**Background**

Survey firms, foresters and coastal patrols need to watch long stretches of country for longer than battery drones can fly. A small workshop will build a fixed-wing unmanned aircraft with a piston engine, each one to order for a single customer, about 40 a year. Crews of two work from rough strips, far from any repair shop.

**Goals**

- Carry a 2.5 kg observation camera with a free view ahead and below.
- Run for one hour at full power.
- Take off and land unaided on short, firm grass, touching down at 65 km/h or less.
- Bear a 4 g pull, and a landing at 1.5 m/s sink.
- Let the crew change batteries in the field with the wing on.
- Let the crew stop the engine from outside and by radio, even if the autopilot hangs. A lost radio link must not stop it.

**Constraints**

- Take-off mass under 25 kg, the limit of its flying class.
- With the wing off, everything travels in one closed trailer, 3.5 m long, 1.5 m wide and 1.3 m high inside.
- The engine is the 30 cc two-stroke that customers already service: 8,000 rpm, four M6 lugs on a 60 mm square, carburettor at the back.
- The camera is 118 mm across and 170 mm long, with a 133 mm flange near its front and four screws on a 127 mm circle. It draws 15 W at 7.4 V.
- It works outdoors in rain and dust. Petrol and its vapour stay apart from switches and plugs.
- The maker is a small metal and wood workshop. It has no fibre laminating, and 40 aircraft a year don't justify moulding tools.

The designer's answer:

**1. What the loads come to**

I design at 15 kg, but the spar at the estimated 19 kg. There a 4 g pull gives 19 × 9.81 × 4 = 746 N, so 373 N on each wing half. A 1.5 m/s landing with no lift left puts about 430 N on each main wheel (decision 5). For the nose wheel I take 300 N up and 150 N aft.

**2. A clear view puts the propeller at the back**

A tractor engine balances easily, but its propeller sweeps the nose camera's view. A camera pod under the belly would look into the nose wheel. A twin-boom pusher keeps the engine near the wing, but it needs two more long tubes and brings the tail loads into a light wing.

I choose one straight tube with the camera in front and the engine behind. A hood shades the lens. Its lower edge is 34 mm above the axis at the tip and the lens reaches 28 mm, so the view ahead stays free.

The price is balance, because the engine hangs 1.5 m behind the wing's quarter chord. Batteries and camera therefore go far forward. I estimate the centre of gravity at 43% of the chord. That is far aft and relies on the long tail; the neutral point has yet to be calculated.

**3. A wing that fits the trailer in one piece**

Span is 3.0 m and chord 333 mm, which gives 1.0 m². At 65 km/h the lift coefficient is 147 N / (200 Pa × 1.0 m²) = 0.74. A 250 mm chord would need 0.98, which leaves too little for growth in mass. A two-part wing would pack shorter, but its joint would lie where bending is greatest, and the trailer takes 3 m.

- **Spar:** spruce caps 14 × 10 mm, widened by 40 mm strips inboard of the ailerons. At the wing bolts the moment is 373 N × 705 mm = 263 N·m. On a section modulus of 11,500 mm³ that is 23 MPa, and spruce crushes at about 35 MPa. Caps 7 mm thick with 30 mm strips would have only 8,160 mm³ and see 32 MPa, a reserve of 1.1. Where the strips end, 180 N × 361 mm = 65 N·m on 3,110 mm³ gives 21 MPa.
- **Skin:** 0.6 mm birch over plywood ribs, with spruce stringers against buckling.
- **Mounting:** four M6 bolts through aluminium sleeves, so that tightening doesn't crush the wood.

**4. A fuselage without laminating**

The tube is 140 mm across, rolled from 0.6 mm 5052 aluminium and seam-welded. The camera's 133 mm flange sets the diameter. Engine and tail, about 2.8 kg at 1.3 m, give 143 N·m at 4 g, or 16 MPa in the plain tube. The hatch and door openings are still to be worked out. The thin wall needs frames to stay round: three milled ones under the wing and gear, and printed rings behind. Every frame has a flat that clears the weld bead.

A plywood box would let radio through, but it would soak up petrol and oil. With a metal tube, the radio aerials go into the wooden fin and the satellite unit under a plastic hatch.

**5. Landing on two leaf springs**

Each main leg is one 6 mm leaf of 7075-T6, tapering from 62 to 24 mm. It gives 0.135 mm/N, so the pair absorbs the 1.5 m/s landing in about 59 mm.

- **Leg at its lower screw holes:** 430 N × 271 mm / 302 mm³ = 386 MPa, where 7075-T6 yields near 500 MPa.
- **Yoke at its bolt holes:** 430 N × 320 mm / 447 mm³ = 308 MPa. This rules out 6061, which yields near 275 MPa.
- **Axle, 8 mm 42CrMo4:** 430 N × 24 mm / 50 mm³ = 206 MPa.

The nose leg slides 25 mm on a spring of 10.6 N/mm with an oil damper. Torque links turn the wheel with the strut.

**6. Moving five surfaces and a wheel**

Each surface has its own 2 N·m servo, rated 0.67 N·m. A 22 mm arm on a 28 mm horn gives 0.85 N·m steady at the hinge. In level flight the propeller's pitch allows about 0.203 m × 8,000 / 60 = 27 m/s. There an aileron needs 446 Pa × 0.056 m² × 0.078 m × 0.25 = 0.49 N·m.

The steering has the same 0.85 N·m. Scrubbing the nose tyre takes about 19 N × 0.8 × 21 mm = 0.3 N·m. A servo saver takes knocks.

Fin and tailplane halves share one panel design. Each plugs into a milled socket on a 16 mm aluminium tube.

**7. Keeping a single cylinder's shake out of the airframe**

Four soft rubber buffers stand between the engine lugs and posts on the firewall. Thrust presses each by 95 N / 4 / 20 N/mm = 1.2 mm. I estimate that the modes the cylinder drives lie under the 1,800 rpm idle. Pitch and surge lie above it, near 2,450 and 2,900 rpm. The highest driven mode, at 1,750 rpm, is too near the idle; the buffers or the idle must change. Two slack wire ropes catch the engine if rubber tears.

**8. Petrol apart from sparks**

Two litres weigh 1.5 kg. At 2.1 kW and an assumed 600 g/kWh they last 70 minutes. Tank, pump and every hose joint ahead of the firewall lie in a bay under the wing, closed at both ends and vented outside. One straight polyamide pipe runs aft. A door low on the left gives access to the joints.

**9. Stopping the engine three ways**

Ignition has its own battery, an outside switch and a relay held by the autopilot. A separate receiver channel shorts the relay's drive on command, whatever the autopilot does. It stays open when the link is lost.

**How the pieces are made**

- **Milled and turned aluminium:** frames, brackets, firewall, yoke, hubs and strut. Prismatic shapes need few set-ups.
- **Formed aluminium:** tubes are laser-cut and rolled, legs laser-cut and bent, the fork bent from flat bar, and rims spun.
- **Wood:** ribs are laser-cut, thick root ribs routed, spruce strips sawn. Glue faces stay bare of paint.
- **Printed PA12:** nose, fairings, bay walls, rings and servo frames, whose shapes would otherwise need moulds.
- **Bought:** engine, propeller, servos, 608-2RS bearings, tyres, tank, pump, packs and avionics.

**Leads and hoses**

- The tail loom runs low on the right, with the aerial leads and fuel pipe on the left.
- Each servo has its own fuse on the carrier board.
- Aileron leads plug in under the wing.
- The hoses are renewed as they age; the fuel pipe stays in place.

**Order of assembly**

1. Main frames into the main tube, then wing brackets and main gear.
2. Rings, bay wall, loom and pipe as one unit from behind, sealed from outside; then the tail socket.
3. Bay frame, tank and pump; join and check the hoses, and close the door.
4. Avionics tray and switches.
5. Front tube with cradle and nose leg, then nose and camera.
6. Tail panels, then firewall and engine as one unit, then the cooling scoop.
7. Wing, batteries, hatches and, last, the propeller.

**Check against the brief**

The model doesn't yet have the changes named in decision 7 and below, such as the tilting camera mount with its larger nose.

- **Camera and view:** met for 2.5 kg and the view ahead; not met straight below. The lens points forward and sees the ground obliquely, not straight down. Is that enough for the buyer? A straight-down view would need a tilting camera mount and a larger, heavier nose. The mount's drive, the view past the nose wheel and the balance have to be worked out. The hood limits the view upward.
- **One hour at full power:** to be tested. It is 70 minutes at the assumed 600 g/kWh, but only 60 at 700 g/kWh; a thirstier engine needs a larger tank. The main pack lasts 28 Ah / 9.5 A = 2.9 h.
- **Touchdown at 65 km/h:** to be tested. At a landing mass of about 17.5 kg the lift coefficient is 0.86, and with a full tank 0.93. The propeller clears the ground by 238 mm, so with the legs fully sprung the nose may rise only about 7°. Whether that gives 0.93 must be worked out.
- **Short grass strips:** to be tested. There are no brakes; if the landing run, not yet calculated, is too long, the main wheels need them.
- **4 g:** to be tested. On paper the spar has the reserve of 1.5 that is usual in aircraft, along its whole length: at the estimated 19 kg it sees 23 MPa at the wing bolts, and 35 / 23 = 1.5. More mass needs wider strips. Spar, wing bolts, brackets and tail joints are to be load-tested.
- **1.5 m/s sink:** to be tested. Legs, yoke and axles hold on paper, but at 19 kg each wheel takes about 500 N and the legs reach 450 MPa, with little left: the leaves must be wider at the screws. The whole gear is to be drop-tested, with saddles, frames, rims and tyres.
- **Mass under 25 kg:** met by estimate, to be weighed. Adding up the groups gives about 17.5 kg dry, 19 kg fuelled, against my 15 kg design mass.
- **Trailer:** met. The wing is 3.0 m long. The rest is 2.59 m long, 1.12 m wide and 1.10 m high. Side by side, with the wing on edge, they take about 1.2 m of the 1.5 m width.
- **Batteries with the wing on:** met, through the front hatch, whose 89 mm opening passes the 84 mm packs, though it has ten screws.
- **Engine stops:** met by the circuit, to be tried on each aircraft.
- **Engine and camera interfaces:** met: M6 on a 60 mm square; a 119 mm bore and four screws on a 127 mm circle.
- **Rain, dust and petrol:** gaskets, sealed bearings and a separate bay are in place. Leaks and engine cooling are to be tested. The firewall's openings must be sealed against vapour, and the servos, open to rain, be waterproof.
- **40 a year, no laminating, no moulding tools:** met in method; the hours for 40 have yet to be added up.

Two weak spots remain. One hardened stop screw alone ends the nose slider's drop; behind it there are only the damper and the torque links. A second stop must be added. With the camera off, the tail needs a trestle, to be supplied with each aircraft.

design.py (build123d, millimetres) builds the pieces and their assembly, and ends with product, the parts list, where each made piece names the folder of its shop programs. Its other words: bodies: what moves as one, the first standing still; joins: how the copies of a body hold; joints: a tree, each at 0 in the pose drawn; stops: copies that meet at the end of a range; loops: pins that close a linkage; rolls: how it runs on the floor; springs: their two ends; cables: drawn only; order: each copy with the way it comes from, and how far; show: about six seconds of the product at work; along: threaded on before the wire is fixed; yearly: how many are made in a year; spec: the ratings, loads, sizes and flows of such a product; drives: what moves each axis; balances: it walks, flies, swims or balances. Part 1 of 5:

FILE: design.py
"""Fixed-wing pusher UAV with a 30 cc petrol engine: x forward from the main axles, y to the left wing, z up."""

from collections import defaultdict, namedtuple
from functools import cache
from math import asin, atan2, cos, degrees, hypot, radians, sin, sqrt, tan

from build123d import *


# Fuselage. Its pieces have their origin on the tube's axis; angles count from the top toward the left side.
AXIS_Z = 478
TUBE_R = 70
TUBE_T = 0.6
BORE_R = TUBE_R - TUBE_T
FRAME_R = BORE_R - 0.2
TAIL_X, JOINT_X, NOSE_X = -1335, 580, 973
SEAM_ANGLE, SEAM_FLAT = 165, 0.8  # the weld lies low on the left, and each frame has a flat for its bead
BAND, SPIGOT, COUPLER_BORE, COUPLER_THREAD_BORE = 24, 18, 135, 130
COUPLER_ANGLES = (-135, -75, -25, 25, 75, 135)
HATCH_XS = (396, 773)
HATCH_L, HATCH_ANGLE, HATCH_CORNER, HATCH_T = 256, 50, 10, 1.5
HATCH_HOLE, CLINCH_HOLE = 3.8, 6
GASKET_T, GASKET_GAP = 1.5, 1  # foam, free and squeezed
NOTCH_ANGLE, NOTCH_W, NOTCH_DEPTH = 24, 8, 3  # for a finger nail
DOUBLER_T, DOUBLER_LIP, DOUBLER_ANGLES, DOUBLER_CORNER = 1.5, 12, (41, 58), 4
HATCH_SCREWS = [*[(x, a) for x in (-108, -36, 36, 108) for a in (-45.5, 45.5)], *[(k * (HATCH_L - DOUBLER_LIP) / 2, 0) for k in (-1, 1)]]
RING_XS, RING_BORE = (-864, -440), 118
SEALED_T, SEALED_BORE, SEALED_WEB = 12, 132, 2  # the rim of the ring frames and of both ends of the fuel bay, and the web of all but the bay's front frame
SEAL_W, SEAL_DEPTH = 5, 1.8  # the groove round each rim
SEAL_HOLE, SEAL_ANGLES = 2.5, (-115, -25, 65, 155)  # sealant is injected at the weld first, and on from each hole at which it shows
STRINGER_W, STRINGER_R, STRINGER_ANGLES, STRINGER_PLAY = 5, 61.5, (-120, 0, 120), 0.4
LOOM_Y, LOOM_Z = 36, -44  # loom on the right, aerial leads on the left
TIE_W, TIE_T = 4.8, 1.3
TAPE_X, TAPE_W, TAPE_T = 253, 19, 0.2  # the seam round the tube, under the wing's leading edge
SWITCH_X, SWITCH_ANGLE, SWITCH_PITCH = 515, 90, 28
WELL_L, WELL_W, WELL_Z, WELL_T = 60, 38, 60, 2
WELL_ANGLE = 16.5
FILLER = (230, 62)  # x and angle
FITTING_D, BUSHING_HOLE = 8, 12
OIL_PORT = (776, -75)  # x and angle; an oil can reaches the steering's upper bush through it
DRAIN_XS, DRAIN_D = (-1200, -650, -200, 370, 885), 4  # water leaves each bay
PROBE_X, PROBE_ANGLE, PROBE_R, PROBE_L = 632, 90, 130, 90  # the air-speed probe stands off the left wall, in clean air
VIDEO_AERIAL, VIDEO_AERIAL_L = (838, 140), 46  # x and angle

# Fuel bay: closed at both ends and open to the outside
TANK_X, TANK_L, TANK_SECTION, TANK_EDGE, TANK_WALL, TANK_GRIP = 60, 270, (98, 90, 28), 8, 1.5, 0.3
BAY_FRAME_X, BAY_T = 252, 3  # the frame's front face; BAY_T is its web and the cover
BAY_STOP_ANGLES, BAY_STOP_RS = (-75, 45, 165), (64, 67)  # posts by which wall and frame stop on a main frame
BAY_COVER_R, BAY_COVER_W, BAY_SCREW_R, BAY_SCREW_ANGLES = 63.5, 108, 58, (-160, -20, 20, 160)
BAY_VENTS, BAY_VENT_D = [(-55, 180), (-55, 75), (90, 180), (212, 180), (120, 75)], 8  # x and angle
DUCT_Y, DUCT_D, PUMP_LEAD = 59.5, 10.5, (10, -24)  # leads pass on both sides of the tank
PIPE_D, PIPE_BORE, PIPE_WAY, PIPE_XS = 4, 2, (56, -20), (-1289, 180)  # one straight fuel pipe, from behind the firewall to the fuel door
DUCT_SEAL_L, LEAD_D, POWER_D, HOSE_D, COAX_D = 8, 3, 3.6, 5, 2.5
PUMP_X, PUMP_Z, PUMP_SCREWS = 212, -35, [(0, -12), (0, 12)]
DOOR_X, DOOR_ANGLE, DOOR_T = 197, 124, 2  # low on the left, over the filter and the hose joints
DOOR, DOOR_OPENING, DOOR_SCREWS = (82, 36, 6), (62, 27, 6), [(x, a) for x in (-36, 36) for a in (-22, 22)]  # length, half angle and corner; x and angle
VENT, VENT_LEAN, VENT_IN, VENT_OUT, VENT_BOSS = (18, 17), 36, 13, 95, 28  # x and angle on the door; its mouth lies outside the air that scoop and bay take in
VENT_EYE = (232, -13, 56)  # the vent hose rises over the tank's top before it falls

# Nose: a cup whose upper part runs on as a hood over the camera
NOSE_FACE_X, NOSE_T, NOSE_ROUND = 1028, 2.5, 10
HOOD = [(0, 70, 0), (15, 68.5, 1.3), (35, 64, 4.5), (62, 52, 11.5), (87, 35, 20.5), (105, 17, 30), (117, 3, 36)]  # ahead of the face, radius, rise
HOOD_EDGE, HOOD_SLOPE = 16, 9
NOSE_FRAME_BACK, NOSE_FRAME_FRONT, NOSE_FRAME_BORE = 15, 12, 126
NOSE_ANGLES = (-135, -45, 45, 135)
CAMERA_D, CAMERA_BACK_X, CAMERA_FLANGE, CAMERA_FLANGE_T, CAMERA_PCD, LENS_D = 118, 856, 133, 4, 127, 56

# Aerofoils: corners of the outer line as (behind the leading edge, height, radius)
SKIN_T = 0.6
Foil = namedtuple("Foil", "upper lower edge cove hinge_spar")  # the skins lap the leading edge strip as far as edge: over ten times their thickness
WING_CHORD, WING_THICK, TAIL_CHORD, TAIL_THICK = 333, 40, 235, 27
WING_TE, TAIL_TE = 1.8, 1.6
WING_UPPER = ((9, 25, 0), (26, 34, 95), (66, WING_THICK, 300), (162, WING_THICK, 260), (WING_CHORD, WING_TE, 0))
WING_LOWER = ((9, 9, 0), (22, 5, 110), (68, 0, 420), (WING_CHORD, 0, 0))
TAIL_UPPER = ((7, 6, 0), (15, 10.5, 30), (35, TAIL_THICK / 2, 170), (125, TAIL_THICK / 2, 300), (TAIL_CHORD, TAIL_TE / 2, 0))
TAIL_LOWER = tuple((u, -w, r) for u, w, r in TAIL_UPPER)
HINGE_SPAR, HINGE_BLOCK, HINGE_GAP, COVE_PLAY = 5, 12, 1, 0.1

# Control surfaces, with their origin on the hinge line
Flap = namedtuple("Flap", "chord wedge te span")
NOSE_SPAR, BEVEL, FLAP_SKIN_START, FLAP_RIB_T = 14, 30, 6, 2
HORN_T, HORN_REACH, HORN_FOOT = 3, 28, 20
HINGE_D, HINGE_LEG, HINGE_FIXED_LEG, HINGE_INSET = 5, 13, 18, 12

# Wing, with its origin under the leading edge
WING_X, WING_RISE, SPAN = 246, 115, 3000
SPAR_U, CAP_W, CAP_T, WEB_T = 115, 14, 10, 2
INNER_CAP_W = 40  # widens each cap as far as the ailerons, so that the spar alone bears 4 g at 19 kg with a reserve of 1.5
SHEAR_BLOCK_W = 30  # fills the spar between the wing bolts, for a landing on one wheel
ROOT_RIB_T, RIB_T, RIB_END = 18, 6, 318
LIGHT_RIB_T, INNER_RIBS, OUTER_RIBS = 3, 6, 2
STIFFENER_W, STIFFENER_H, STIFFENER_PLAY = 3, 5, 0.2  # spruce stringers under the skins
UPPER_STRINGER_US, LOWER_STRINGER_US = (52, 80, 180, 205, 232), (195, 236, 277)  # the upper skin stays smooth to over 4.5 g; the lower ones end at the ailerons
WING_DRAIN = (290, 20, 3)  # chord, span and diameter
BRACKET_XS, BOLT_Y = (148, 28), 45
SLEEVE_D, SLEEVE_BORE, SLEEVE_HEAD, SLEEVE_FLANGE, SLEEVE_SEATS = 9, 6.5, 14, 6.5, (34, 23)
LEAD_U, LEAD_W, LEAD_Y, LEAD_HOLE = 170, 17, 20, 10
ROOT_Y, TIP_Y = BOLT_Y + ROOT_RIB_T / 2, SPAN / 2 - RIB_T
BAY = (TIP_Y - ROOT_Y - RIB_T) / 2
AILERON_Y = TIP_Y - BAY / 2
WING_WEDGE = degrees(atan2(WING_THICK - WING_TE, WING_CHORD - WING_UPPER[-2][0])) / 2
AILERON = Flap(78, WING_WEDGE, WING_TE, BAY - 2 * HINGE_GAP)
AILERON_U = WING_CHORD - AILERON.chord * cos(radians(WING_WEDGE))
AILERON_W = WING_TE / 2 + AILERON.chord * sin(radians(WING_WEDGE))
WING = Foil(WING_UPPER, WING_LOWER, 16, 7.5, AILERON_U - HINGE_GAP - HINGE_SPAR)
WING_SERVO_U = 176

# Tail: the fin and the halves of the tailplane are three like panels, each with its origin where the leading edge meets the tube's axis
TAIL_LE_X, PANEL_ROOT, PANEL_TIP = -1055, 78, 560
PANEL_MID, PANEL_SPAN = (PANEL_ROOT + PANEL_TIP) / 2, PANEL_TIP - PANEL_ROOT
PANEL_ANGLES = (90, -90, 0)
TAIL_FLAP = Flap(70, degrees(atan2((TAIL_THICK - TAIL_TE) / 2, TAIL_CHORD - TAIL_UPPER[-2][0])), TAIL_TE, PANEL_SPAN - 2 * HINGE_GAP)
TAIL_HINGE_U = TAIL_CHORD - TAIL_FLAP.chord
TAIL = Foil(TAIL_UPPER, TAIL_LOWER, 14, 6.5, TAIL_HINGE_U - HINGE_GAP - HINGE_SPAR)
TAIL_RIB_T, TAIL_SERVO_U = 3, 88
AERIAL_U, AERIAL_W, AERIAL_T = 100, 8, 1  # in the fin
AERIALS = {"Receiver aerial": (380, 45), "Telemetry aerial": (454, 100)}  # height and length
TAIL_SPAR_U, TAIL_SPAR_D, TAIL_SPAR_WALL, TAIL_SPAR_ROOT, TAIL_SPAR_END = 30, 16, 0.8, 19, 350
FAIRING_PIN_D, FAIRING_PIN_L, FAIRING_POCKET_U = 3, 24, 42  # the pin crosses the spar along the chord, where bending spares it
PEG_U, PEG_D = 130, 12
SOCKET_W, SOCKET_PAD, SOCKET_SCREW_ANGLE = 20, 5, 19
EAR_T, EAR_L = 2, 12  # of the root fairings
FIN_CAP = [(0, 0, 150, 26), (14, 0, 132, 24), (30, 2, 110, 20), (45, 8, 86, 15), (57, 18, 64, 9), (64, 33, 46, 3)]  # height, from, to, thickness

# Servos: standard size 40 x 20, origin under the ears on the output's axis
SERVO_L, SERVO_W, SERVO_UP, SERVO_DOWN, SERVO_MID = 40.4, 20, 10, 26.7, -10.1
SERVO_EARS, SERVO_EAR_T = 54.5, 2.5
SERVO_HOLES = [(SERVO_MID + x, y) for x in (-24.75, 24.75) for y in (-5, 5)]
ARM_REACH, ARM_FACE, ARM_T = 22, 17, 3
SERVO_DEPTH = 12
SERVO_WINDOW = (59, -37.5, 31.5)  # along the chord; from and to along the span
SERVO_BODY = (-28, 22)  # from and to along the span
COVER_T, COVER_PLAY, SEAT_DEPTH, SEAT_RIM, BOSS_D, BOSS_L = 1.8, 0.5, 8, 2.5, 7, 12
COVER_SCREWS = [(x, z) for x in (-24, 24) for z in (-33, 27)]
SERVO_STEP = ARM_FACE - HORN_T / 2  # from the ears to the middle of the horn
SERVO_BAY = [s + k * (SEAT_RIM + 0.1) - SERVO_STEP for s, k in zip(SERVO_WINDOW[1:], (-1, 1))]  # from the horn to the two ribs that the seat is bonded to
BALL_D, BALL_W, LINK_REACH = 7, 5, 17

# Wing brackets and main frames
FRAME_T, FRAME_BORE, FRAME_BOSS_R, FRAME_FLOOR, FRAME_FLAT = 12, 130, 59, -49, -62.5
BRACKET_ARC, BRACKET_EAR, BRACKET_ANGLE, POST_W, BRACKET_BAR = 77, 80, 50, 13, 6

# Main gear
GEAR_XS, GEAR_BOLT_Y = (BRACKET_XS[1], -BRACKET_XS[1]), 24
SADDLE_W, SADDLE_TOP, YOKE_Z, YOKE_T, YOKE_L = 96, -53, -78, 7, 68
TRACK, LEG_T, LEG_BEND_R, LEG_SPLAY = 736, 6, 38, 45
LEG_KNEE, LEG_L, LEG_TOP_W, LEG_FOOT_W, LEG_LAP = 32, 385, 62, 24, 50
LEG_HOLES = [(x, LEG_L - s) for x in (-20, 20) for s in (12, 36)]

# Wheels, along z from their middle plane
WHEEL_R, TYRE_W = 95, 42
RIM_T, RIM_CORNER = 1.2, 3
HUB_D, HUB_L, HUB_FLANGE, HUB_FLANGE_T, HUB_PCD, HUB_BORE = 28, 28, 54, 5, 42, 19
RIM = [(HUB_D / 2, RIM_T), (41, RIM_T), (44, 13), (54, 17)]  # the dished face
BEARING_D, BEARING_W, AXLE_D = 22, 7, 8  # 608-2RS bearings
BEARING_SEAT = BEARING_D - 0.01  # M7; retaining compound backs up the press
SPACER_D, SPACER_FOOT, SPACER_L, AXLE_THREAD = 12, 18, 10, 12
WHEEL_ROOM = HUB_L / 2 + SPACER_L

# Nose gear: heights count up the strut from the axle
WHEELBASE, RAKE, STROKE = 812, 5, 25
FORK_T, FORK_W, FORK_R, FORK_TOP = 5, 18, 9, 108
CROWN_D, CROWN_BARREL, CROWN_TOP, CROWN_GROOVE = 30, 29, 135, 2
STRUT_D, SLIDER_D, SPINDLE_D = 22, 16, 20
BUMP_D, BUMP_H = 25, 5  # gives half its height beyond the stroke
STRUT_FOOT = CROWN_TOP + BUMP_H + STROKE
SLIDER_TOP, SPRING_L, SPRING_FREE, SPRING_D, SPRING_WIRE, SPRING_COILS = 262, 88, 92, 14.5, 2.4, 18  # 42 N extended, 307 N on the bump stop; 8% clear of its bore
DAMPER_D, DAMPER_L, DAMPER_ROD, DAMPER_EYE, DAMPER_PIN = 8, 50, 3, 6, 3
SLIDE_BUSH_S, SLIDE_BUSH_D, SLIDE_BUSH_L, GUIDE_BORE, GUIDE_L = 175, 18, 15, 10, 12
COLLAR_H, COLLAR_D, COLLAR_BOSS = 12, 27, 22
COLLAR_S = STRUT_FOOT + COLLAR_H / 2
CROWN_BORE, COLLAR_BORE, PRESS, SLIP = 14, 21, 0.04, 0.05
KEY_W, KEY_L, KEY_S, KEY_DEPTH, PILOT_TOP = 3, 16, 119, 1.8, 116  # DIN 6885; the key enters the crown before the press bites
PIVOT_X, PIVOT_S, LINK_L, LINK_W, LINK_T, LINK_PLAY = -26, 130, 33, 9, 5.8, 0.1
BLOCK_S, BLOCK_H, BLOCK_W, BLOCK_BACK = 327, 64, 40, 17
BUSH_D, BUSH_L, BUSH_FLANGE_D, BUSH_FLANGE, SHIM_T = 26, 20, 32, 3, 1
BULKHEAD_X, BULKHEAD_T, BULKHEAD_TOP, BULKHEAD_ANGLES = 808, 8, 8, (-145, -100, 100, 145)
BLOCK_SCREWS = [(y, z) for y in (-13, 13) for z in (-46, -12)]
SHELF_T, SHELF_SCREWS, STEER_SERVO_X, TILLER_REACH = 3, [(20, -15), (20, 15)], 56, 28
BLOCK_TOP = BLOCK_S + BLOCK_H
STRUT_TOP = BLOCK_TOP + SHELF_T + ARM_FACE
TILLER_H, TILLER_D, TILLER_W, TILLER_PIN, STOP_LUG = ARM_FACE - 0.4, 32, 9, 8, 25

# Engine: 30 cc single, cylinder flat to the left
ENGINE_X, ENGINE_LUG, ENGINE_LUG_T, HUB_FACE, CYLINDER_X = -1340, 30, 6, 84, -36
NEEDLE_X, NEEDLE_PORT = 24, (14, 8, 4)  # a screwdriver reaches the mixture needles from below
POST_FLATS, POST_L, POST_BOSS = 10, 35, 14
BUFFER_D, BUFFER_H, BUFFER_PLATE, BUFFER_THREAD, BUFFER_STUD = 20, 30, 2, 6, 18  # a soft rubber buffer between each post and its lug
FIREWALL_X = ENGINE_X + POST_L + BUFFER_H
FIREWALL_T, FIREWALL_WEB, FIREWALL_PAD, FIREWALL_RIM, FIREWALL_RIB = 8, 1.5, 3, 2.5, 8  # the pad carries the servo
FIREWALL_ANGLES = (-135, -45, 45, 135)
THROTTLE_SERVO = (-SERVO_MID, 48)
FIREWALL_PORTS, SPARK_SLIT = [PIPE_WAY, (19, -53), (0, -46)], 6  # fuel pipe, spark lead, sensor lead; the spark lead is laid in from the rim
SCOOP_MOUTH, SCOOP_OUTLET = (36, 65, 118), (-6, 45, 94)  # ahead of the tube's end; from and to across it
SCOOP_H, SCOOP_T, SCOOP_SCREWS = 52, 1.5, [(18, 90 + a) for a in (-31, 31)]
IGNITION_SCREWS = [(-18, -18), (18, -18)]
ENGINE_LUGS = [(y, z) for y in (-ENGINE_LUG, ENGINE_LUG) for z in (-ENGINE_LUG, ENGINE_LUG)]
PROP_D, PROP_PITCH, PROP_ANGLE = 480, 203, -47  # 19 x 8 inch pusher
PROP_HUB_D, PROP_HUB_T, PROP_PILOT, PROP_PCD, PROP_WASHER_T = 38, 14, 10, 29, 3
BLADE = [(13, 16, 6), (30, 21, 8), (60, 30, 7.5), (100, 36, 6), (140, 32, 4.6), (180, 23, 3.2), (215, 15, 2.2), (PROP_D / 2, 9, 1.2)]  # radius, chord, thickness

# Trays and what they carry
TRAY_Z, TRAY_T, TRAY_W, PAD_T = -34, 4, 104, 3
DECK_Z = TRAY_Z + TRAY_T
MAIN_TRAY = (320, 548)
FOOT_XS, FOOT_T, FOOT_SCREW_Y, FOOT_ANGLES = (328, 540), 12, 47, (-142, 142)
PACK_X, PACK_L, PACK_W, PACK_H, PACK_Z, PACK_CORNER, IGNITION_PACK_L = 706.5, 90, 84, 100, -46, 8, 20  # both packs together, under the front hatch
PACK_SOCKET_Y, PACK_SOCKET_Z = 14, 7  # from the middle, and over the top
STRAP_W, STRAP_T, PACK_STRAPS = 20, 1.2, (-25, 15)
CRADLE_T, CRADLE_TOP, CRADLE_CHEEK, CRADLE_PLAY, CRADLE_ANGLES = 2.5, 6, 9, 0.3, (-105, 105)
BOARD_X, BOARD_Y, BOARD_L, BOARD_W, BOARD_T, BOARD_CORNER, BOARD_POST = 478, -10, 104, 80, 1.6, 3, 8
BOARD_HOLES = [(x, y) for x in (-47, 47) for y in (-35, 35)]
AVIONICS_X, AVIONICS_L, KILL_SWITCH = 392, 64, (339, 32)
MAST_X, MAST_L, MAST_SCREWS = 345, 76, (-9.5, 9.5)  # the satellite unit stands close under the rear hatch, over 140 from the supply leads
# Keyed sockets on the carrier board
SOCKETS = {
    "left aileron": (-44, 21), "right aileron": (-44, 7), "left elevator": (-44, -7), "right elevator": (-44, -21),
    "rudder": (-31, -21), "throttle": (-31, -7), "steering": (-31, 7), "stop": (-31, 21), "engine speed": (-17, 0),
    "pump": (-24, 33), "ignition": (-12, 33), "ignition supply": (2, 33),  # behind the switches, under whose terminals only flat parts lie
    "supply": (-4, -32), "camera": (28, -33), "autopilot": (45, 0),
}

UP, DOWN = (Align.CENTER, Align.CENTER, Align.MIN), (Align.CENTER, Align.CENTER, Align.MAX)
SECTION = Plane((0, 0, 0), x_dir=(-1, 0, 0), z_dir=(0, 1, 0))  # aerofoils lie in it: aft and up, with the span as normal
LEAD_IN = 0.5
FLIP = Rot(180, 0, 0)
PITCH = {3: 0.5, 4: 0.7, 5: 0.8, 6: 1, 8: 1.25}
Bore = namedtuple("Bore", "at d depth thread", defaults=[0])  # it goes down the z of its place; thread: the tapped length


def facing(point, way):
    """A place whose z points along way."""
    return Location(Plane(point, z_dir=way))


def radial(x, angle, r=TUBE_R):
    """A place on the fuselage, z outward and x forward."""
    return Location((x, 0, 0), (-angle, 0, 0)) * Pos(0, 0, r)


def polar(r, angle):
    return r * sin(radians(angle)), r * cos(radians(angle))


def drill(bores):
    """Takes holes out of the part in hand; under a blind thread the tapping drill runs on."""
    sizes = defaultdict(list)
    for bore in bores:
        sizes[bore[1:]].append(bore.at)
    for (d, depth, thread), places in sizes.items():
        with Locations(*places):
            Cylinder(d / 2, thread or depth, align=DOWN, mode=Mode.SUBTRACT)
            if 0 < thread < depth:
                Cylinder((d - PITCH[d]) / 2, depth, align=DOWN, mode=Mode.SUBTRACT)


def lead_in(d, *mouths):
    """Chamfers the mouths of a bore."""
    with Locations(*mouths):
        Cone(d / 2, d / 2 + LEAD_IN, LEAD_IN, align=DOWN, mode=Mode.SUBTRACT)


def inside_corners(sketch):
    """The corners that a milling cutter leaves round."""
    face = sketch.faces()[0]
    filled = lambda v: sum(face.is_inside(Vector(v) + Vector(0.1, 0).rotate(Axis.Z, a)) for a in range(3, 360, 10))
    return [v for v in face.vertices() if filled(v) > 19]


def sector(inner, outer, start, end):
    """A piece of ring about the tube's axis."""
    with BuildSketch() as ring:
        with BuildLine():
            for r in (inner, outer):
                ThreePointArc(*(polar(r, a) for a in (start, (start + end) / 2, end)))
            for a in (start, end):
                Line(polar(inner, a), polar(outer, a))
        make_face()
    return ring.sketch


OPENING_Z = 45


def opening_outline(length, angle, corner):
    """An opening in the tube, as it is seen from the axis on a plane OPENING_Z above it."""
    with BuildSketch() as outline:
        RectangleRounded(length, 2 * OPENING_Z * tan(radians(angle)), corner)
    return outline.sketch


def opening(length, angle, corner):
    """What cuts such an opening with edges square to the wall."""
    outline = opening_outline(length, angle, corner).faces()[0]
    squeeze = lambda z: Matrix([[1, 0, 0, 0], [0, z / OPENING_Z, 0, 0], [0, 0, 1, z], [0, 0, 0, 1]])
    return Solid.make_loft([outline.transform_geometry(squeeze(z)).outer_wire() for z in (30, 80)], ruled=True)


def turned(*corners):
    """A round piece from the corners of its half section, as radius and z."""
    with BuildPart() as piece:
        with BuildSketch(Plane.XZ):
            Polygon(*corners, align=None)
        revolve(axis=Axis.Z)
    return piece.part


def slab(profile, thickness, plane=SECTION):
    """A piece of one section, about its middle."""
    with BuildPart() as piece:
        with BuildSketch(plane):
            add(profile)
        extrude(amount=thickness / 2, both=True, dir=plane.z_dir)
    return piece.part


# ---- Fuselage


def seam_relief():
    """What a frame loses, so that the weld's bead passes."""
    with BuildSketch() as relief:
        with Locations(Location(polar(FRAME_R - SEAM_FLAT, SEAM_ANGLE), -SEAM_ANGLE)):
            Rectangle(30, 4, align=(Align.CENTER, Align.MIN))
    return relief.sketch


def frame_outline():
    with BuildSketch() as outline:
        Circle(FRAME_R)
        add(seam_relief(), mode=Mode.SUBTRACT)
    return outline.sketch


def frame_blank(start, end):
    """What slides along the tube: a disc with a lead-in on both edges and the flat for the weld."""
    with BuildPart() as blank:
        with BuildSketch():
            Polygon((start, 0), (end, 0), (end, FRAME_R - LEAD_IN), (end - LEAD_IN, FRAME_R), (start + LEAD_IN, FRAME_R), (start, FRAME_R - LEAD_IN), align=None)
        revolve(axis=Axis.X)
        with BuildSketch(Plane.YZ.offset(start)):
            add(seam_relief())
        extrude(amount=end - start, dir=(1, 0, 0), mode=Mode.SUBTRACT)
    return blank.part


SOCKET_X = TAIL_LE_X - TAIL_SPAR_U
SOCKET_SCREWS = [a + b for a in PANEL_ANGLES for b in (-SOCKET_SCREW_ANGLE, SOCKET_SCREW_ANGLE)]
GEAR_BOLT_ANGLE = 180 - degrees(atan2(GEAR_BOLT_Y, sqrt(TUBE_R**2 - GEAR_BOLT_Y**2)))
COUPLER_SCREW_X = JOINT_X - (BAND + SPIGOT) / 2
NOSE_SCREW_XS = (NOSE_X - NOSE_FRAME_BACK / 2, NOSE_X + NOSE_FRAME_FRONT / 2)
STRUT_X = WHEELBASE - (AXIS_Z - TUBE_R - WHEEL_R) * tan(radians(RAKE))
HATCH = (HATCH_L, HATCH_ANGLE, HATCH_CORNER)
BAY_WALL_X = TANK_X - TANK_L / 2 - PAD_T - SEALED_T / 2
SEAL_XS = (*RING_XS, BAY_WALL_X, BAY_FRAME_X - SEALED_T / 2)
CRADLE_SCREW_XS = [k * (PACK_L - CRADLE_CHEEK) / 2 for k in (-1, 1)]
SCOOP_NOTCH = (2 * SCOOP_MOUTH[0] + 2, 24.5, 1)
Tube = namedtuple("Tube", "start end holes openings")  # holes: x, angle, diameter; openings: x, angle, outline
MAIN_TUBE = Tube(TAIL_X, JOINT_X - BAND / 2, [
    *[(FIREWALL_X + FIREWALL_T / 2, a, 4.5) for a in FIREWALL_ANGLES],
    *[(SOCKET_X, a, 4.5) for a in SOCKET_SCREWS],
    *[(SOCKET_X, a, TAIL_SPAR_D + 1) for a in PANEL_ANGLES],
    *[(TAIL_LE_X - PEG_U, a, PEG_D + 0.4) for a in PANEL_ANGLES],
    *[(x, side * BRACKET_ANGLE, 5.5) for x in BRACKET_XS for side in (-1, 1)],
    *[(x, side * GEAR_BOLT_ANGLE, 7.5) for x in GEAR_XS for side in (-1, 1)],
    *[(x, a, 3.5) for x in FOOT_XS for a in FOOT_ANGLES],
    *[(TAIL_X + x, a, 3.4) for x, a in SCOOP_SCREWS],
    *[(x, a, SEAL_HOLE) for x in SEAL_XS for a in SEAL_ANGLES],
    *[(DOOR_X + x, DOOR_ANGLE + a, HATCH_HOLE) for x, a in DOOR_SCREWS],
    *[(x, a, BAY_VENT_D) for x, a in BAY_VENTS],
    *[(COUPLER_SCREW_X, a, 4.5) for a in COUPLER_ANGLES],
    (WING_X - LEAD_U, 0, BUSHING_HOLE), (*FILLER, FITTING_D + 0.2),
    *[(x, 180, DRAIN_D) for x in DRAIN_XS[:-1]],
], [(HATCH_XS[0], 0, HATCH), (ENGINE_X + NEEDLE_X, -180, NEEDLE_PORT), (TAIL_X, 90, SCOOP_NOTCH), (SWITCH_X, SWITCH_ANGLE, (WELL_L + 1, WELL_ANGLE, 3)),
    (DOOR_X, DOOR_ANGLE, DOOR_OPENING)])
FRONT_TUBE = Tube(JOINT_X + BAND / 2, NOSE_X, [
    *[(BULKHEAD_X + BULKHEAD_T / 2, a, 4.5) for a in BULKHEAD_ANGLES],
    *[(PACK_X + x, a, 3.5) for x in CRADLE_SCREW_XS for a in CRADLE_ANGLES],
    *[(NOSE_SCREW_XS[0], a, 4.5) for a in NOSE_ANGLES],
    (STRUT_X, 180, STRUT_D + 3), (DRAIN_XS[-1], 180, DRAIN_D), (PROBE_X, PROBE_ANGLE, FITTING_D + 0.4), (*VIDEO_AERIAL, FITTING_D + 0.2), (*OIL_PORT, BUSHING_HOLE),
], [(HATCH_XS[1], 0, HATCH)])


def wall_holes(tube):
    return [Bore(radial(x, angle, TUBE_R + 0.5), d, 5) for x, angle, d in tube.holes]


def rolled_tube(tube):
    with BuildPart() as shell:
        with BuildSketch(Plane.YZ.offset(tube.start)):
            Circle(TUBE_R)
            Circle(BORE_R, mode=Mode.SUBTRACT)
        extrude(amount=tube.end - tube.start)
        for x, angle, outline in tube.openings:
            add(radial(x, angle, 0) * opening(*outline), mode=Mode.SUBTRACT)
        drill(wall_holes(tube))
    return shell.part


def make_main_tube():
    return rolled_tube(MAIN_TUBE)


def make_front_tube():
    return rolled_tube(FRONT_TUBE)


COUPLER_HOLES = [Bore(radial(COUPLER_SCREW_X - JOINT_X, a, BORE_R), 4, 6, 6) for a in COUPLER_ANGLES]


def make_coupler():
    """The band shows between the two tubes; its front spigot is bonded, its rear one screwed."""
    end, bore, thick = BAND / 2 + SPIGOT, COUPLER_BORE / 2, COUPLER_THREAD_BORE / 2
    half = [(end, FRAME_R - LEAD_IN), (end - LEAD_IN, FRAME_R), (BAND / 2, FRAME_R), (BAND / 2, TUBE_R)]
    with BuildPart() as coupler:
        with BuildSketch():
            Polygon(*half, *[(-x, r) for x, r in reversed(half)], (-end, thick), (-BAND / 2 - 3, thick), (-BAND / 2 - 3, bore), (end, bore), align=None)
        revolve(axis=Axis.X)
        with BuildSketch(Plane.YZ.offset(BAND / 2), Plane.YZ.offset(-end)):
            add(seam_relief())
        extrude(amount=SPIGOT, dir=(1, 0, 0), mode=Mode.SUBTRACT)
        drill(COUPLER_HOLES)
    return coupler.part


HATCH_R = BORE_R + GASKET_GAP
HATCH_COVER = (HATCH_L - 0.8, HATCH_ANGLE - 0.3, HATCH_CORNER)
NAIL_NOTCH = (-HATCH_COVER[0] / 2, NOTCH_ANGLE, (2 * NOTCH_DEPTH, NOTCH_W, 2))
GASKET_NOTCH = (*NAIL_NOTCH[:2], (2 * NOTCH_DEPTH + 4, NOTCH_W, 2))
DOUBLER_OPENING = (HATCH_L - 2 * DOUBLER_LIP, DOUBLER_ANGLES[0], DOUBLER_CORNER)
DOUBLER_HOLES = [Bore(radial(x, a, BORE_R + 0.5), CLINCH_HOLE, 4) for x, a in HATCH_SCREWS]


def hatch_layer(inner, thickness, notch):
    x, angle, outline = notch
    with BuildPart() as layer:
        add(slab(sector(inner, inner + thickness, -DOUBLER_ANGLES[1], DOUBLER_ANGLES[1]), HATCH_L + 10, Plane.YZ))
        add(opening(*HATCH_COVER), mode=Mode.INTERSECT)
        add(radial(x, angle, 0) * opening(*outline), mode=Mode.SUBTRACT)
        drill(Bore(radial(x, a, inner + thickness + 1), HATCH_HOLE, 4) for x, a in HATCH_SCREWS)
    return layer.part


@cache
def make_hatch():
    """Plastic, so that the satellite unit under it sees the sky."""
    return hatch_layer(HATCH_R, HATCH_T, NAIL_NOTCH)


@cache
def make_hatch_gasket():
    """Soft closed-cell foam on the doubler's lip, at its free thickness."""
    with BuildPart() as gasket:
        add(hatch_layer(BORE_R, GASKET_T, GASKET_NOTCH))
        add(opening(*DOUBLER_OPENING), mode=Mode.SUBTRACT)
    return gasket.part


@cache
def make_hatch_doubler():
    with BuildPart() as doubler:
        add(slab(sector(BORE_R - DOUBLER_T, BORE_R, -DOUBLER_ANGLES[1], DOUBLER_ANGLES[1]), HATCH_L + 2 * DOUBLER_LIP, Plane.YZ))
        add(opening(*DOUBLER_OPENING), mode=Mode.SUBTRACT)
        drill(DOUBLER_HOLES)
    return doubler.part


def hoop(inner, outer, width):
    """A plain ring about the tube's axis."""
    with BuildSketch() as section:
        Circle(outer)
        Circle(inner, mode=Mode.SUBTRACT)
    return slab(section.sketch, width, Plane.YZ)


def grooved_rim():
    """Its two lands keep the injected sealant in the groove, so that it runs right round."""
    with BuildPart() as rim:
        add(frame_blank(-SEALED_T / 2, SEALED_T / 2))
        Cylinder(SEALED_BORE / 2, SEALED_T, rotation=(0, 90, 0), mode=Mode.SUBTRACT)
        add(hoop(FRAME_R - SEAL_DEPTH, TUBE_R, SEAL_W), mode=Mode.SUBTRACT)
    return rim.part


@cache
def make_frame_seal():
    """The cured sealant: it fills the groove out to the tube's wall, across the weld's flat too, and is left flush in its four holes."""
    with BuildPart() as seal:
        add(hoop(FRAME_R - SEAL_DEPTH, BORE_R, SEAL_W))
        with Locations(*[radial(0, a, TUBE_R - 0.02) for a in SEAL_ANGLES]):
            Cylinder(SEAL_HOLE / 2 - 0.02, 2 * TUBE_T, align=DOWN)
    return seal.part


STRINGER_PLACES = [Location(polar(STRINGER_R, a), -a) for a in STRINGER_ANGLES]
PIPE_HOLE = PIPE_D + 0.4


def frame_bosses():
    """For the stringers and the fuel pipe, as wide as the rim."""
    with BuildSketch() as bosses:
        with Locations(*STRINGER_PLACES):
            Rectangle(STRINGER_W + 4, STRINGER_W + 5)
        with Locations(PIPE_WAY):
            Circle(PIPE_D)
    return slab(bosses.sketch, SEALED_T, Plane.YZ)


def stringer_holes():
    with BuildSketch() as holes:
        with Locations(*STRINGER_PLACES):
            Rectangle(STRINGER_W + STRINGER_PLAY, STRINGER_W + STRINGER_PLAY)
    return slab(holes.sketch, SEALED_T, Plane.YZ)


@cache
def make_ring_frame():
    """Keeps the thin tube round; its eyes guide the loom and the aerial leads, and the fuel pipe slides in its boss."""
    with BuildPart() as frame:
        add(grooved_rim())
        add(hoop(RING_BORE / 2, SEALED_BORE / 2 + 0.5, SEALED_WEB))
        add(frame_bosses())
        with Locations(*[facing((0, side * LOOM_Y, LOOM_Z), (1, 0, 0)) for side in (-1, 1)]):
            Cylinder(10, SEALED_T / 2)
            Cylinder(8, SEALED_T, mode=Mode.SUBTRACT)
        add(stringer_holes(), mode=Mode.SUBTRACT)
        drill([Bore(facing((SEALED_T / 2, *PIPE_WAY), (1, 0, 0)), PIPE_HOLE, SEALED_T)])
    return frame.part


STRINGER_X = BAY_WALL_X + SEALED_T / 2 - SEALED_WEB
STRINGER_L = STRINGER_X - RING_XS[0] + SEALED_T / 2


@cache
def make_stringer():
    """Origin on its front end, which stands in a blind socket of the bay wall."""
    with BuildPart() as stringer:
        Box(STRINGER_L, STRINGER_W, STRINGER_W, align=(Align.MAX, Align.CENTER, Align.CENTER))
    return stringer.part


MAIN_FRAME_HOLES = [
    *[Bore(radial(0, side * BRACKET_ANGLE, FRAME_R), 5, 13, 13) for side in (-1, 1)],
    *[Bore(facing((0, side * GEAR_BOLT_Y, FRAME_FLAT), (0, 0, -1)), 6, 16, 16) for side in (-1, 1)],
]


def frame_bore():
    with BuildSketch() as bore:
        Circle(FRAME_BORE / 2)
        with Locations(*[polar(FRAME_BOSS_R + 16, a) for a in (-BRACKET_ANGLE, BRACKET_ANGLE)]):
            Circle(16, mode=Mode.SUBTRACT)
        with Locations((0, FRAME_FLOOR)):
            Rectangle(TUBE_R * 2, 20, align=(Align.CENTER, Align.MAX), mode=Mode.SUBTRACT)
        fillet([v for v in bore.vertices() if abs(v.Y) > 1], 3.5)
    return bore.sketch


@cache
def make_main_frame():
    """Three alike: the bosses take a wing bracket, the floor takes the gear bolts."""
    with BuildSketch() as cut_outs:
        add(frame_bore())
        with Locations(*[(side * (GEAR_BOLT_Y + 7), FRAME_FLAT - 6) for side in (-1, 1)]):  # flats for the drill
            RectangleRounded(26, 12, 3.5)
    with BuildPart() as piece:
        add(frame_blank(-FRAME_T / 2, FRAME_T / 2))
        add(slab(cut_outs.sketch, FRAME_T, Plane.YZ), mode=Mode.SUBTRACT)
        drill(MAIN_FRAME_HOLES)
    return piece.part


BRACKET_HOLES = [
    *[Bore(radial(0, side * BRACKET_ANGLE, BRACKET_EAR), 5.5, 13) for side in (-1, 1)],
    *[Bore(Pos(0, side * BOLT_Y, WING_RISE), 6, 21, 17) for side in (-1, 1)],
]


@cache
def make_wing_bracket():
    """A saddle with two posts and a bar, on which the wing lies."""
    ear = lambda r, along: tuple(Vector(along, r).rotate(Axis.Z, -BRACKET_ANGLE))[:2]
    side = BOLT_Y + POST_W / 2
    knee = (BRACKET_EAR - side * sin(radians(BRACKET_ANGLE))) / cos(radians(BRACKET_ANGLE))
    half = [(side, WING_RISE), (side, knee), ear(BRACKET_EAR, 8), ear(TUBE_R - 5, 8)]
    with BuildSketch() as bracket:
        Polygon(*half, *[(-y, z) for y, z in reversed(half)], align=None)
        with BuildSketch(mode=Mode.SUBTRACT):
            with Locations((0, WING_RISE - BRACKET_BAR)):
                Rectangle(2 * BOLT_Y - POST_W, 60, align=(Align.CENTER, Align.MAX))
            Circle(BRACKET_ARC, mode=Mode.SUBTRACT)
        Circle(TUBE_R, mode=Mode.SUBTRACT)
        fillet(inside_corners(bracket), 3.5)
    with BuildPart() as piece:
        add(slab(bracket.sketch, FRAME_T, Plane.YZ))
        drill(BRACKET_HOLES)
    return piece.part


def make_switch_panel():
    """A well in the left wall with the master and ignition switches."""
    with BuildPart() as panel:
        with BuildSketch(Plane.XY.offset(WELL_Z)):
            RectangleRounded(WELL_L, WELL_W, 5)
        extrude(amount=15)
        Cylinder(TUBE_R + 1, 100, rotation=(0, 90, 0), mode=Mode.INTERSECT)
        add(slab(sector(TUBE_R, TUBE_R + 1.5, -24, 24), WELL_L + 18, Plane.YZ))
        with BuildSketch(Plane.XY.offset(WELL_Z + WELL_T)):
            RectangleRounded(WELL_L - 2 * WELL_T, WELL_W - 2 * WELL_T, 3)
        extrude(amount=15, mode=Mode.SUBTRACT)
        with GridLocations(SWITCH_PITCH, 0, 2, 1):
            Hole(6.15)
    return panel.part


POD_FRONT, POD_R, PROBE_BODY = 20, 9.5, 14


def make_probe_pylon():
    """A hollow blade with a pod for the probe's sensor; its spigot guards the lead in the tube's wall."""
    pod = Plane((0, 0, PROBE_R), x_dir=(1, 0, 0), z_dir=(0, 0, 1))
    with BuildPart() as pylon:
        add(slab(sector(TUBE_R, TUBE_R + 2, -15, 15), 36, Plane.YZ))
        with BuildSketch(Plane.XY.offset(TUBE_R + 1)):
            Ellipse(11, 4.5)
        extrude(amount=PROBE_R - TUBE_R - 1)
        with BuildSketch(pod):
            Polygon((POD_FRONT, 0), (POD_FRONT, POD_R - 1), (POD_FRONT - 3, POD_R), (-4, POD_R), (-24, 2), (-24, 0), align=None)
        revolve(axis=Axis(pod.origin, (1, 0, 0)))
        with Locations((0, 0, TUBE_R + 1)):
            Cylinder(FITTING_D / 2, 5, align=DOWN)
        mouth = facing((POD_FRONT, 0, PROBE_R), (1, 0, 0))
        drill([Bore(mouth, PROBE_BODY + 0.3, PROBE_BODY), Bore(mouth, 10, POD_FRONT + 4), Bore(Pos(0, 0, PROBE_R), 5, PROBE_R)])
    return pylon.part


# ---- Fuel bay; the fuel pipe and the pump's lead are bedded in petrol-proof sealant where they leave it

BAY_SCREWS = [polar(BAY_SCREW_R, a) for a in BAY_SCREW_ANGLES]
DUCT_WAYS = [polar(LEAD_D + 0.2, a) for a in range(0, 360, 60)]
BAY_COVER_X = BAY_FRAME_X + GASKET_GAP


def tank_section(grow):
    width, height, corner = TANK_SECTION
    with BuildSketch() as section:
        RectangleRounded(width + 2 * grow, height + 2 * grow, corner + grow)
    return section.sketch


def bay_stops(start, end):
    with BuildPart() as posts:
        with BuildSketch(Plane.YZ.offset(start)):
            for angle in BAY_STOP_ANGLES:
                add(sector(*BAY_STOP_RS, angle - 3, angle + 3))
        extrude(amount=end - start, dir=(1, 0, 0))
    return posts.part


def make_bay_wall():
    """Closes the bay behind the tank; its ribs, bosses and blind sockets stand on the dry side. Origin in the middle of its rim."""
    face = SEALED_T / 2
    ducts = [facing((face, side * DUCT_Y, 0), (1, 0, 0)) for side in (-1, 1)]
    with BuildPart() as wall:
        add(grooved_rim())
        with Locations(facing((face, 0, 0), (1, 0, 0))):
            Cylinder(SEALED_BORE / 2 + 0.5, SEALED_WEB, align=DOWN)
            for angle in (-45, 45):
                Box(SEALED_BORE + 1, SEALED_WEB, DUCT_SEAL_L, rotation=(0, 0, angle), align=DOWN)
        with Locations(*ducts):
            Cylinder(DUCT_D / 2 + 2, DUCT_SEAL_L, align=DOWN)
        add(frame_bosses())
        add(bay_stops(-face, GEAR_XS[1] - FRAME_T / 2 - BAY_WALL_X))
        add(Pos(-SEALED_WEB, 0, 0) * stringer_holes(), mode=Mode.SUBTRACT)
        drill([*[Bore(duct, DUCT_D, SEALED_T) for duct in ducts], Bore(facing((face, *PIPE_WAY), (1, 0, 0)), PIPE_HOLE, SEALED_T)])
    return wall.part


@cache
def make_tank_liner():
    """Nitrile foam in a main frame; it grips the tank and keeps the leads off it."""
    with BuildSketch() as liner:
        add(frame_bore())
        add(tank_section(-TANK_GRIP), mode=Mode.SUBTRACT)
        with Locations(*[(side * (DUCT_Y + 5), PIPE_WAY[1] / 2) for side in (-1, 1)]):
            RectangleRounded(DUCT_D + 12, 34, 3, mode=Mode.SUBTRACT)
    return slab(liner.sketch, FRAME_T, Plane.YZ)


@cache
def make_duct_seal():
    """Bonded in a duct; sealant fills the ways that carry no lead."""
    with BuildSketch() as seal:
        Circle(DUCT_D / 2 - 0.05)
        with Locations(*DUCT_WAYS):
            Circle(LEAD_D / 2, mode=Mode.SUBTRACT)
    return slab(seal.sketch, DUCT_SEAL_L, Plane.YZ)


def make_bay_frame():
    """Sealed in the tube; the tank goes in through it, and its eye holds up the vent hose. Origin on its front face."""
    eye_x, eye_y, eye_z = Vector(VENT_EYE) - (BAY_FRAME_X, 0, 0)
    with BuildPart() as frame:
        add(Pos(-SEALED_T / 2, 0, 0) * grooved_rim())
        with Locations(facing((0, 0, 0), (1, 0, 0))):
            Cylinder(SEALED_BORE / 2 + 0.5, BAY_T, align=DOWN)
        with Locations(*[facing((0, y, z), (1, 0, 0)) for y, z in BAY_SCREWS]):
            Cylinder(BOSS_D / 2, SEALED_T, align=DOWN)
        with BuildSketch(Plane.YZ):
            add(tank_section(1))
            with GridLocations(2 * DUCT_Y, 0, 2, 1):
                Circle(DUCT_D / 2)
            with Locations(*BAY_SCREWS):
                Circle(1.1)
        extrude(amount=SEALED_T, dir=(-1, 0, 0), mode=Mode.SUBTRACT)
        with BuildSketch(Plane.XZ.offset(-eye_y)):
            with Locations((eye_x, eye_z)):
                Circle(HOSE_D + 0.5)
                Rectangle(-eye_x, 2 * HOSE_D + 1, align=(Align.MIN, Align.CENTER))
                Circle(HOSE_D / 2 + 0.7, mode=Mode.SUBTRACT)
        extrude(amount=BAY_T / 2, both=True)
        add(bay_stops(BRACKET_XS[0] + FRAME_T / 2 - BAY_FRAME_X, 0))
    return frame.part


def bay_cover_outline():
    with BuildSketch() as outline:
        Circle(BAY_COVER_R)
        Rectangle(BAY_COVER_W, 2 * TUBE_R, mode=Mode.INTERSECT)
        with Locations(*BAY_SCREWS):
            Circle(1.7, mode=Mode.SUBTRACT)
    return outline.sketch


def make_bay_gasket():
    with BuildSketch() as gasket:
        add(bay_cover_outline())
        add(tank_section(1), mode=Mode.SUBTRACT)
    return slab(gasket.sketch, GASKET_T, Plane.YZ)


def make_bay_cover():
    """Its shelf carries the pump and stops the tank; origin on its rear face."""
    reach, width = BAY_COVER_X - TANK_X - TANK_L / 2, 42
    with BuildPart() as cover:
        with BuildSketch(Plane.YZ):
            add(bay_cover_outline())
            with Locations(PUMP_LEAD):
                Circle(2, mode=Mode.SUBTRACT)
        extrude(amount=BAY_T, dir=(1, 0, 0))
        with Locations((0, 0, PUMP_Z)):
            Box(reach, width, BAY_T, align=(Align.MAX, Align.CENTER, Align.MAX))
            with Locations((-reach, 0, 0)):
                Box(BAY_T, width, 12, align=(Align.MIN, Align.CENTER, Align.MIN))
            with GridLocations(0, width - BAY_T, 1, 2):
                Box(reach, BAY_T, 2 * BAY_T + 2, align=(Align.MAX, Align.CENTER, Align.MAX))
        drill(Bore(Pos(PUMP_X - BAY_COVER_X + x, y, PUMP_Z), 3.4, BAY_T) for x, y in PUMP_SCREWS)
    return cover.part


DOOR_R = TUBE_R + GASKET_GAP
DOOR_DOUBLER_HOLES = [Bore(radial(x, a, BORE_R + 0.5), CLINCH_HOLE, 4) for x, a in DOOR_SCREWS]
VENT_SEAT = radial(*VENT) * Rot(VENT_LEAN, 0, 0)


def door_layer(inner, thickness, holes=()):
    """A curved plate with the fuel door's outline."""
    with BuildPart() as layer:
        add(slab(sector(inner, inner + thickness, -DOOR[1] - 5, DOOR[1] + 5), DOOR[0] + 10, Plane.YZ))
        add(opening(*DOOR), mode=Mode.INTERSECT)
        drill(holes or (Bore(radial(x, a, inner + thickness + 1), HATCH_HOLE, 5) for x, a in DOOR_SCREWS))
    return layer.part


def make_door_doubler():
    """Bonded inside the tube, it gives back what the opening takes."""
    with BuildPart() as doubler:
        add(door_layer(BORE_R - DOUBLER_T, DOUBLER_T, DOOR_DOUBLER_HOLES))
        add(opening(*DOOR_OPENING), mode=Mode.SUBTRACT)
    return doubler.part


def make_door_gasket():
    """Nitrile foam on the tube, at its free thickness."""
    with BuildPart() as gasket:
        add(door_layer(TUBE_R, GASKET_T))
        add(opening(*DOOR_OPENING), mode=Mode.SUBTRACT)
    return gasket.part


def make_fuel_door():
    """Filter and hoses are joined, wired and checked through it; its boss holds the vent pipe out as a drain mast."""
    with BuildPart() as door:
        with Locations(VENT_SEAT * Pos(0, 0, VENT_BOSS)):
            Cone(PIPE_D + 2, PIPE_D / 2 + 1.5, VENT_BOSS + 4, align=DOWN)
        Cylinder(DOOR_R + DOOR_T / 2, DOOR[0], rotation=(0, 90, 0), mode=Mode.SUBTRACT)
        add(door_layer(DOOR_R, DOOR_T))
        drill([Bore(VENT_SEAT * Pos(0, 0, VENT_BOSS), PIPE_HOLE, VENT_BOSS + VENT_IN)])
    return door.part


# ---- Nose, with its origin on the tube's front edge

NOSE_SPIGOT_R = TUBE_R - NOSE_T - 0.2
CAMERA_SCREWS = [polar(CAMERA_PCD / 2, a) for a in range(0, 360, 90)]
NOSE_FRAME_HOLES = [
    *[Bore(radial(x - NOSE_X, a, r), 4, 9, 9) for x, r in zip(NOSE_SCREW_XS, (FRAME_R, NOSE_SPIGOT_R)) for a in NOSE_ANGLES],
    *[Bore(facing((NOSE_FRAME_FRONT, y, z), (1, 0, 0)), 3, 11, 9) for y, z in CAMERA_SCREWS],
]

def make_nose_frame():
    """A ring that carries the camera by its flange, and the nose."""
    back, front, bore, wide = -NOSE_FRAME_BACK, NOSE_FRAME_FRONT, CAMERA_D / 2 + 0.5, NOSE_FRAME_BORE / 2
    with BuildPart() as frame:
        with BuildSketch():
            Polygon((back, wide), (-2, wide), (-2, bore), (front - LEAD_IN, bore), (front, bore + LEAD_IN), (front, NOSE_SPIGOT_R - LEAD_IN), (front - LEAD_IN, NOSE_SPIGOT_R),
                    (0, NOSE_SPIGOT_R), (0, FRAME_R), (back + LEAD_IN, FRAME_R), (back, FRAME_R - LEAD_IN), align=None)
        revolve(axis=Axis.X)
        with BuildSketch(Plane.YZ):
            add(seam_relief())
        extrude(amount=NOSE_FRAME_BACK, dir=(-1, 0, 0), mode=Mode.SUBTRACT)
        drill(NOSE_FRAME_HOLES)
    return frame.part


def make_nose():
    face = NOSE_FACE_X - NOSE_X

    def hood(rows, wall):
        with BuildPart() as body:
            for ahead, r, rise in rows:
                with BuildSketch(Plane((face + ahead, 0, rise), x_dir=(0, 0, -1), z_dir=(1, 0, 0))):
                    Circle(r - wall * (1 + ahead / 200))
            loft()
        return body.part

    with BuildPart() as under_hood:
        with Locations(Location((face, 0, HOOD_EDGE), (0, -HOOD_SLOPE, 0))):
            Box(300, 200, 150, align=DOWN)
    with BuildPart() as chin:  # the face blends into the tube where the hood leaves it free
        with BuildSketch() as corner:
            with Locations((face, TUBE_R)):
                Rectangle(2 * NOSE_ROUND, 2 * NOSE_ROUND)
            with Locations((face - NOSE_ROUND, TUBE_R - NOSE_ROUND)):
                Circle(NOSE_ROUND, mode=Mode.SUBTRACT)
        revolve(corner.sketch, axis=Axis.X)
        add(under_hood.part, mode=Mode.INTERSECT)
    with BuildPart() as cup:
        with BuildSketch(Plane.YZ):
            Circle(TUBE_R - NOSE_T)
        extrude(amount=face - NOSE_T)
        fillet(cup.edges().group_by(Axis.X)[-1], NOSE_ROUND - NOSE_T)
    with BuildPart() as nose:
        add(hood(HOOD, 0))
        add(hood(HOOD[:-1], NOSE_T), mode=Mode.SUBTRACT)
        add(under_hood.part, mode=Mode.SUBTRACT)
        with BuildSketch(Plane((0, 0, 0), x_dir=(0, 0, -1), z_dir=(1, 0, 0))):
            Circle(TUBE_R)
        extrude(amount=face)
        add(chin.part, mode=Mode.SUBTRACT)
        add(cup.part, mode=Mode.SUBTRACT)
        drill([Bore(radial(NOSE_SCREW_XS[1] - NOSE_X, a, TUBE_R + 1), 4.5, 6) for a in NOSE_ANGLES])
        drill([Bore(facing((face + 1, 0, 0), (1, 0, 0)), LENS_D + 1, 6)])
    return nose.part


# ---- Trays

FOOT_PILOTS = [*[Bore(Pos(0, side * FOOT_SCREW_Y, TRAY_Z), 2.2, 11) for side in (-1, 1)], *[Bore(radial(0, a, BORE_R), 2.2, 14) for a in FOOT_ANGLES]]


@cache
def make_tray_foot():
    """Carries a tray and slides in with it along the tube's floor."""
    with BuildSketch() as foot:
        add(frame_outline())
        with Locations((0, TRAY_Z)):
            Rectangle(200, 200, align=(Align.CENTER, Align.MIN), mode=Mode.SUBTRACT)
            RectangleRounded(62, 48, 10, mode=Mode.SUBTRACT)
    with BuildPart() as piece:
        add(slab(foot.sketch, FOOT_T, Plane.YZ))
        drill(FOOT_PILOTS)
    return piece.part


STANDOFFS = [(BOARD_X + x, BOARD_Y + y) for x, y in BOARD_HOLES]


def make_main_tray():
    with BuildPart() as plate:
        with BuildSketch():
            with Locations((sum(MAIN_TRAY) / 2, 0)):
                RectangleRounded(MAIN_TRAY[1] - MAIN_TRAY[0], TRAY_W, 4)
            with Locations((BOARD_X, BOARD_Y)):  # air under the board
                RectangleRounded(BOARD_L - 26, BOARD_W - 22, 10, mode=Mode.SUBTRACT)
            with Locations(*STANDOFFS, *[(MAST_X, y) for y in MAST_SCREWS], *[(x, side * FOOT_SCREW_Y) for x in FOOT_XS for side in (-1, 1)]):
                Circle(1.7, mode=Mode.SUBTRACT)
        extrude(amount=TRAY_T)
    return plate.part


def make_mast():
    """Plastic, so that the compass on it reads true."""
    with BuildPart() as mast:
        add(turned((4, 0), (13, 0), (13, 10), (6, 16), (6, MAST_L - 10), (16, MAST_L - 2), (16, MAST_L), (4, MAST_L)))
        drill(Bore(Pos(0, y, 0) * FLIP, 2.2, 10) for y in MAST_SCREWS)
    return mast.part


CRADLE_FLOOR, PACK_FLAT = PACK_Z - PAD_T, PACK_W - 2 * PACK_CORNER
CRADLE_PILOTS = [Bore(radial(x, a, BORE_R), 2.2, 14) for x in CRADLE_SCREW_XS for a in CRADLE_ANGLES]


def make_battery_tray():
    """A cradle whose end walls and cheeks hold the packs; they lift straight out through the hatch. Origin on the tube's axis."""
    end, side, under = PACK_L / 2 + CRADLE_PLAY, PACK_W / 2 + CRADLE_PLAY, CRADLE_FLOOR - CRADLE_T
    with BuildPart() as cradle:
        with BuildSketch(Plane.YZ.offset(end), Plane.YZ.offset(-end - CRADLE_T)):
            with Locations((0, CRADLE_TOP)):
                Rectangle(2 * TUBE_R, 2 * TUBE_R, align=(Align.CENTER, Align.MAX))
            with Locations((0, (CRADLE_TOP + CRADLE_FLOOR) / 2)):
                RectangleRounded(56, 30, 10, mode=Mode.SUBTRACT)
            with Locations((0, under)):  # for the weld, and for water
                Rectangle(52, 30, align=(Align.CENTER, Align.MAX), mode=Mode.SUBTRACT)
        extrude(amount=CRADLE_T, dir=(1, 0, 0))
        with Locations((0, 0, CRADLE_FLOOR)):
            Box(2 * end, PACK_FLAT, CRADLE_T, align=DOWN)
            with GridLocations(0, 52 + CRADLE_T, 1, 2):  # skids
                Box(2 * end, CRADLE_T, 20, align=DOWN)
        with Locations(*[(x, 0, under) for x in PACK_STRAPS]):
            Box(STRAP_W + 2, PACK_W, STRAP_T + 1, align=DOWN, mode=Mode.SUBTRACT)
        with Locations(*[pilot.at for pilot in CRADLE_PILOTS]):
            Box(CRADLE_CHEEK + 2 * CRADLE_PLAY, BOSS_D, 24.5, align=DOWN)
        with Locations((0, 0, CRADLE_TOP)):
            with GridLocations(2 * end - CRADLE_CHEEK, 2 * side + CRADLE_T, 2, 2):
                Box(CRADLE_CHEEK, CRADLE_T, CRADLE_TOP - PACK_Z - PACK_CORNER, align=DOWN)
        Cylinder(FRAME_R, 2 * PACK_L, rotation=(0, 90, 0), mode=Mode.INTERSECT)
        drill(CRADLE_PILOTS)
    return cradle.part


def pad(length, width):
    with BuildPart() as foam:
        with BuildSketch():
            RectangleRounded(length, width, 3)
        extrude(amount=PAD_T)
    return foam.part


@cache
def make_cushion():
    return pad(PACK_L - 2, PACK_FLAT)


def make_avionics_pad():
    return pad(AVIONICS_L, TRAY_W - 4)


def make_carrier_board():
    with BuildPart() as board:
        with BuildSketch():
            RectangleRounded(BOARD_L, BOARD_W, BOARD_CORNER)
            with Locations(*BOARD_HOLES):
                Circle(1.6, mode=Mode.SUBTRACT)
        extrude(amount=BOARD_T)
    return board.part


# ---- What wing and tail have in common


def inset(corners, depth):
    """The same line, depth to its right: inward from an upper line, and from a lower one if depth is negative."""
    ways = [(Vector(b[:2]) - Vector(a[:2])).normalized() for a, b in zip(corners, corners[1:])]
    rights = [Vector(w.Y, -w.X) for w in ways]
    shifts = [rights[0], *((a + b) / (1 + a.dot(b)) for a, b in zip(rights, rights[1:])), rights[-1]]
    return [(u + s.X * depth, w + s.Y * depth, r and r - abs(depth)) for (u, w, r), s in zip(corners, shifts)]


def trace(corners):
    FilletPolyline(*[c[:2] for c in corners], radius=[c[2] for c in corners[1:-1]])


def cut_short(corners, u):
    """The line as far as u, which lies on its last straight."""
    (u0, w0, _), (u1, w1, _) = corners[-2:]
    return (*corners[:-1], (u, w0 + (w1 - w0) * (u - u0) / (u1 - u0), 0))


def room(foil, start, end, depth=SKIN_T):
    """What lies deeper than depth in an aerofoil, between two places on its chord."""
    sides = []
    for corners, way in ((foil.upper, 1), (foil.lower, -1)):
        line = inset(corners, way * depth)
        with BuildSketch() as side:
            with BuildLine():
                trace(line)
                Polyline(line[-1][:2], (line[-1][0], -way * 60), (line[0][0], -way * 60), line[0][:2])
            make_face()
        sides.append(side.sketch)
    with BuildSketch() as inside:
        with Locations(((start + end) / 2, 0)):
            Rectangle(end - start, 100)
        for side in sides:
            add(side, mode=Mode.INTERSECT)
    return inside.sketch


def nose_corner(foil):
    """Where the skins' first straights would meet, with the radius that brings the leading edge to zero."""
    (ua, wa, _), (ub, wb, _), (uc, wc, _), (ud, wd, _) = *foil.upper[:2], *foil.lower[:2]
    up, down = atan2(wb - wa, ub - ua), atan2(wd - wc, ud - uc)
    u = (wc - wa + ua * tan(up) - uc * tan(down)) / (tan(up) - tan(down))
    return u, wa + (u - ua) * tan(up), -u / (cos((up + down) / 2) / sin((up - down) / 2) - 1)


def skin_profile(corners, way):
    inner = inset(corners, way * SKIN_T)
    with BuildSketch() as skin:
        with BuildLine():
            trace(corners)
            trace(inner)
            for k in (0, -1):
                Line(corners[k][:2], inner[k][:2])
        make_face()
    return skin.sketch


def cove_centre(foil):
    return foil.edge, (inset(foil.upper, SKIN_T)[0][1] + inset(foil.lower, -SKIN_T)[0][1]) / 2


def edge_profile(foil):
    """The leading edge strip: a round nose with a rebate for each skin, and a cove in its back."""
    upper, lower = inset(foil.upper, SKIN_T)[0][:2], inset(foil.lower, -SKIN_T)[0][:2]
    with BuildSketch() as edge:
        with BuildLine():
            trace([foil.upper[0], nose_corner(foil), foil.lower[0]])
            Polyline(foil.upper[0][:2], upper, (foil.edge, upper[1]), (foil.edge, lower[1]), lower, foil.lower[0][:2])
        make_face()
        add(room(foil, max(upper[0], lower[0]), foil.edge))
        with Locations(cove_centre(foil)):
            Circle(foil.cove, mode=Mode.SUBTRACT)
    return edge.sketch
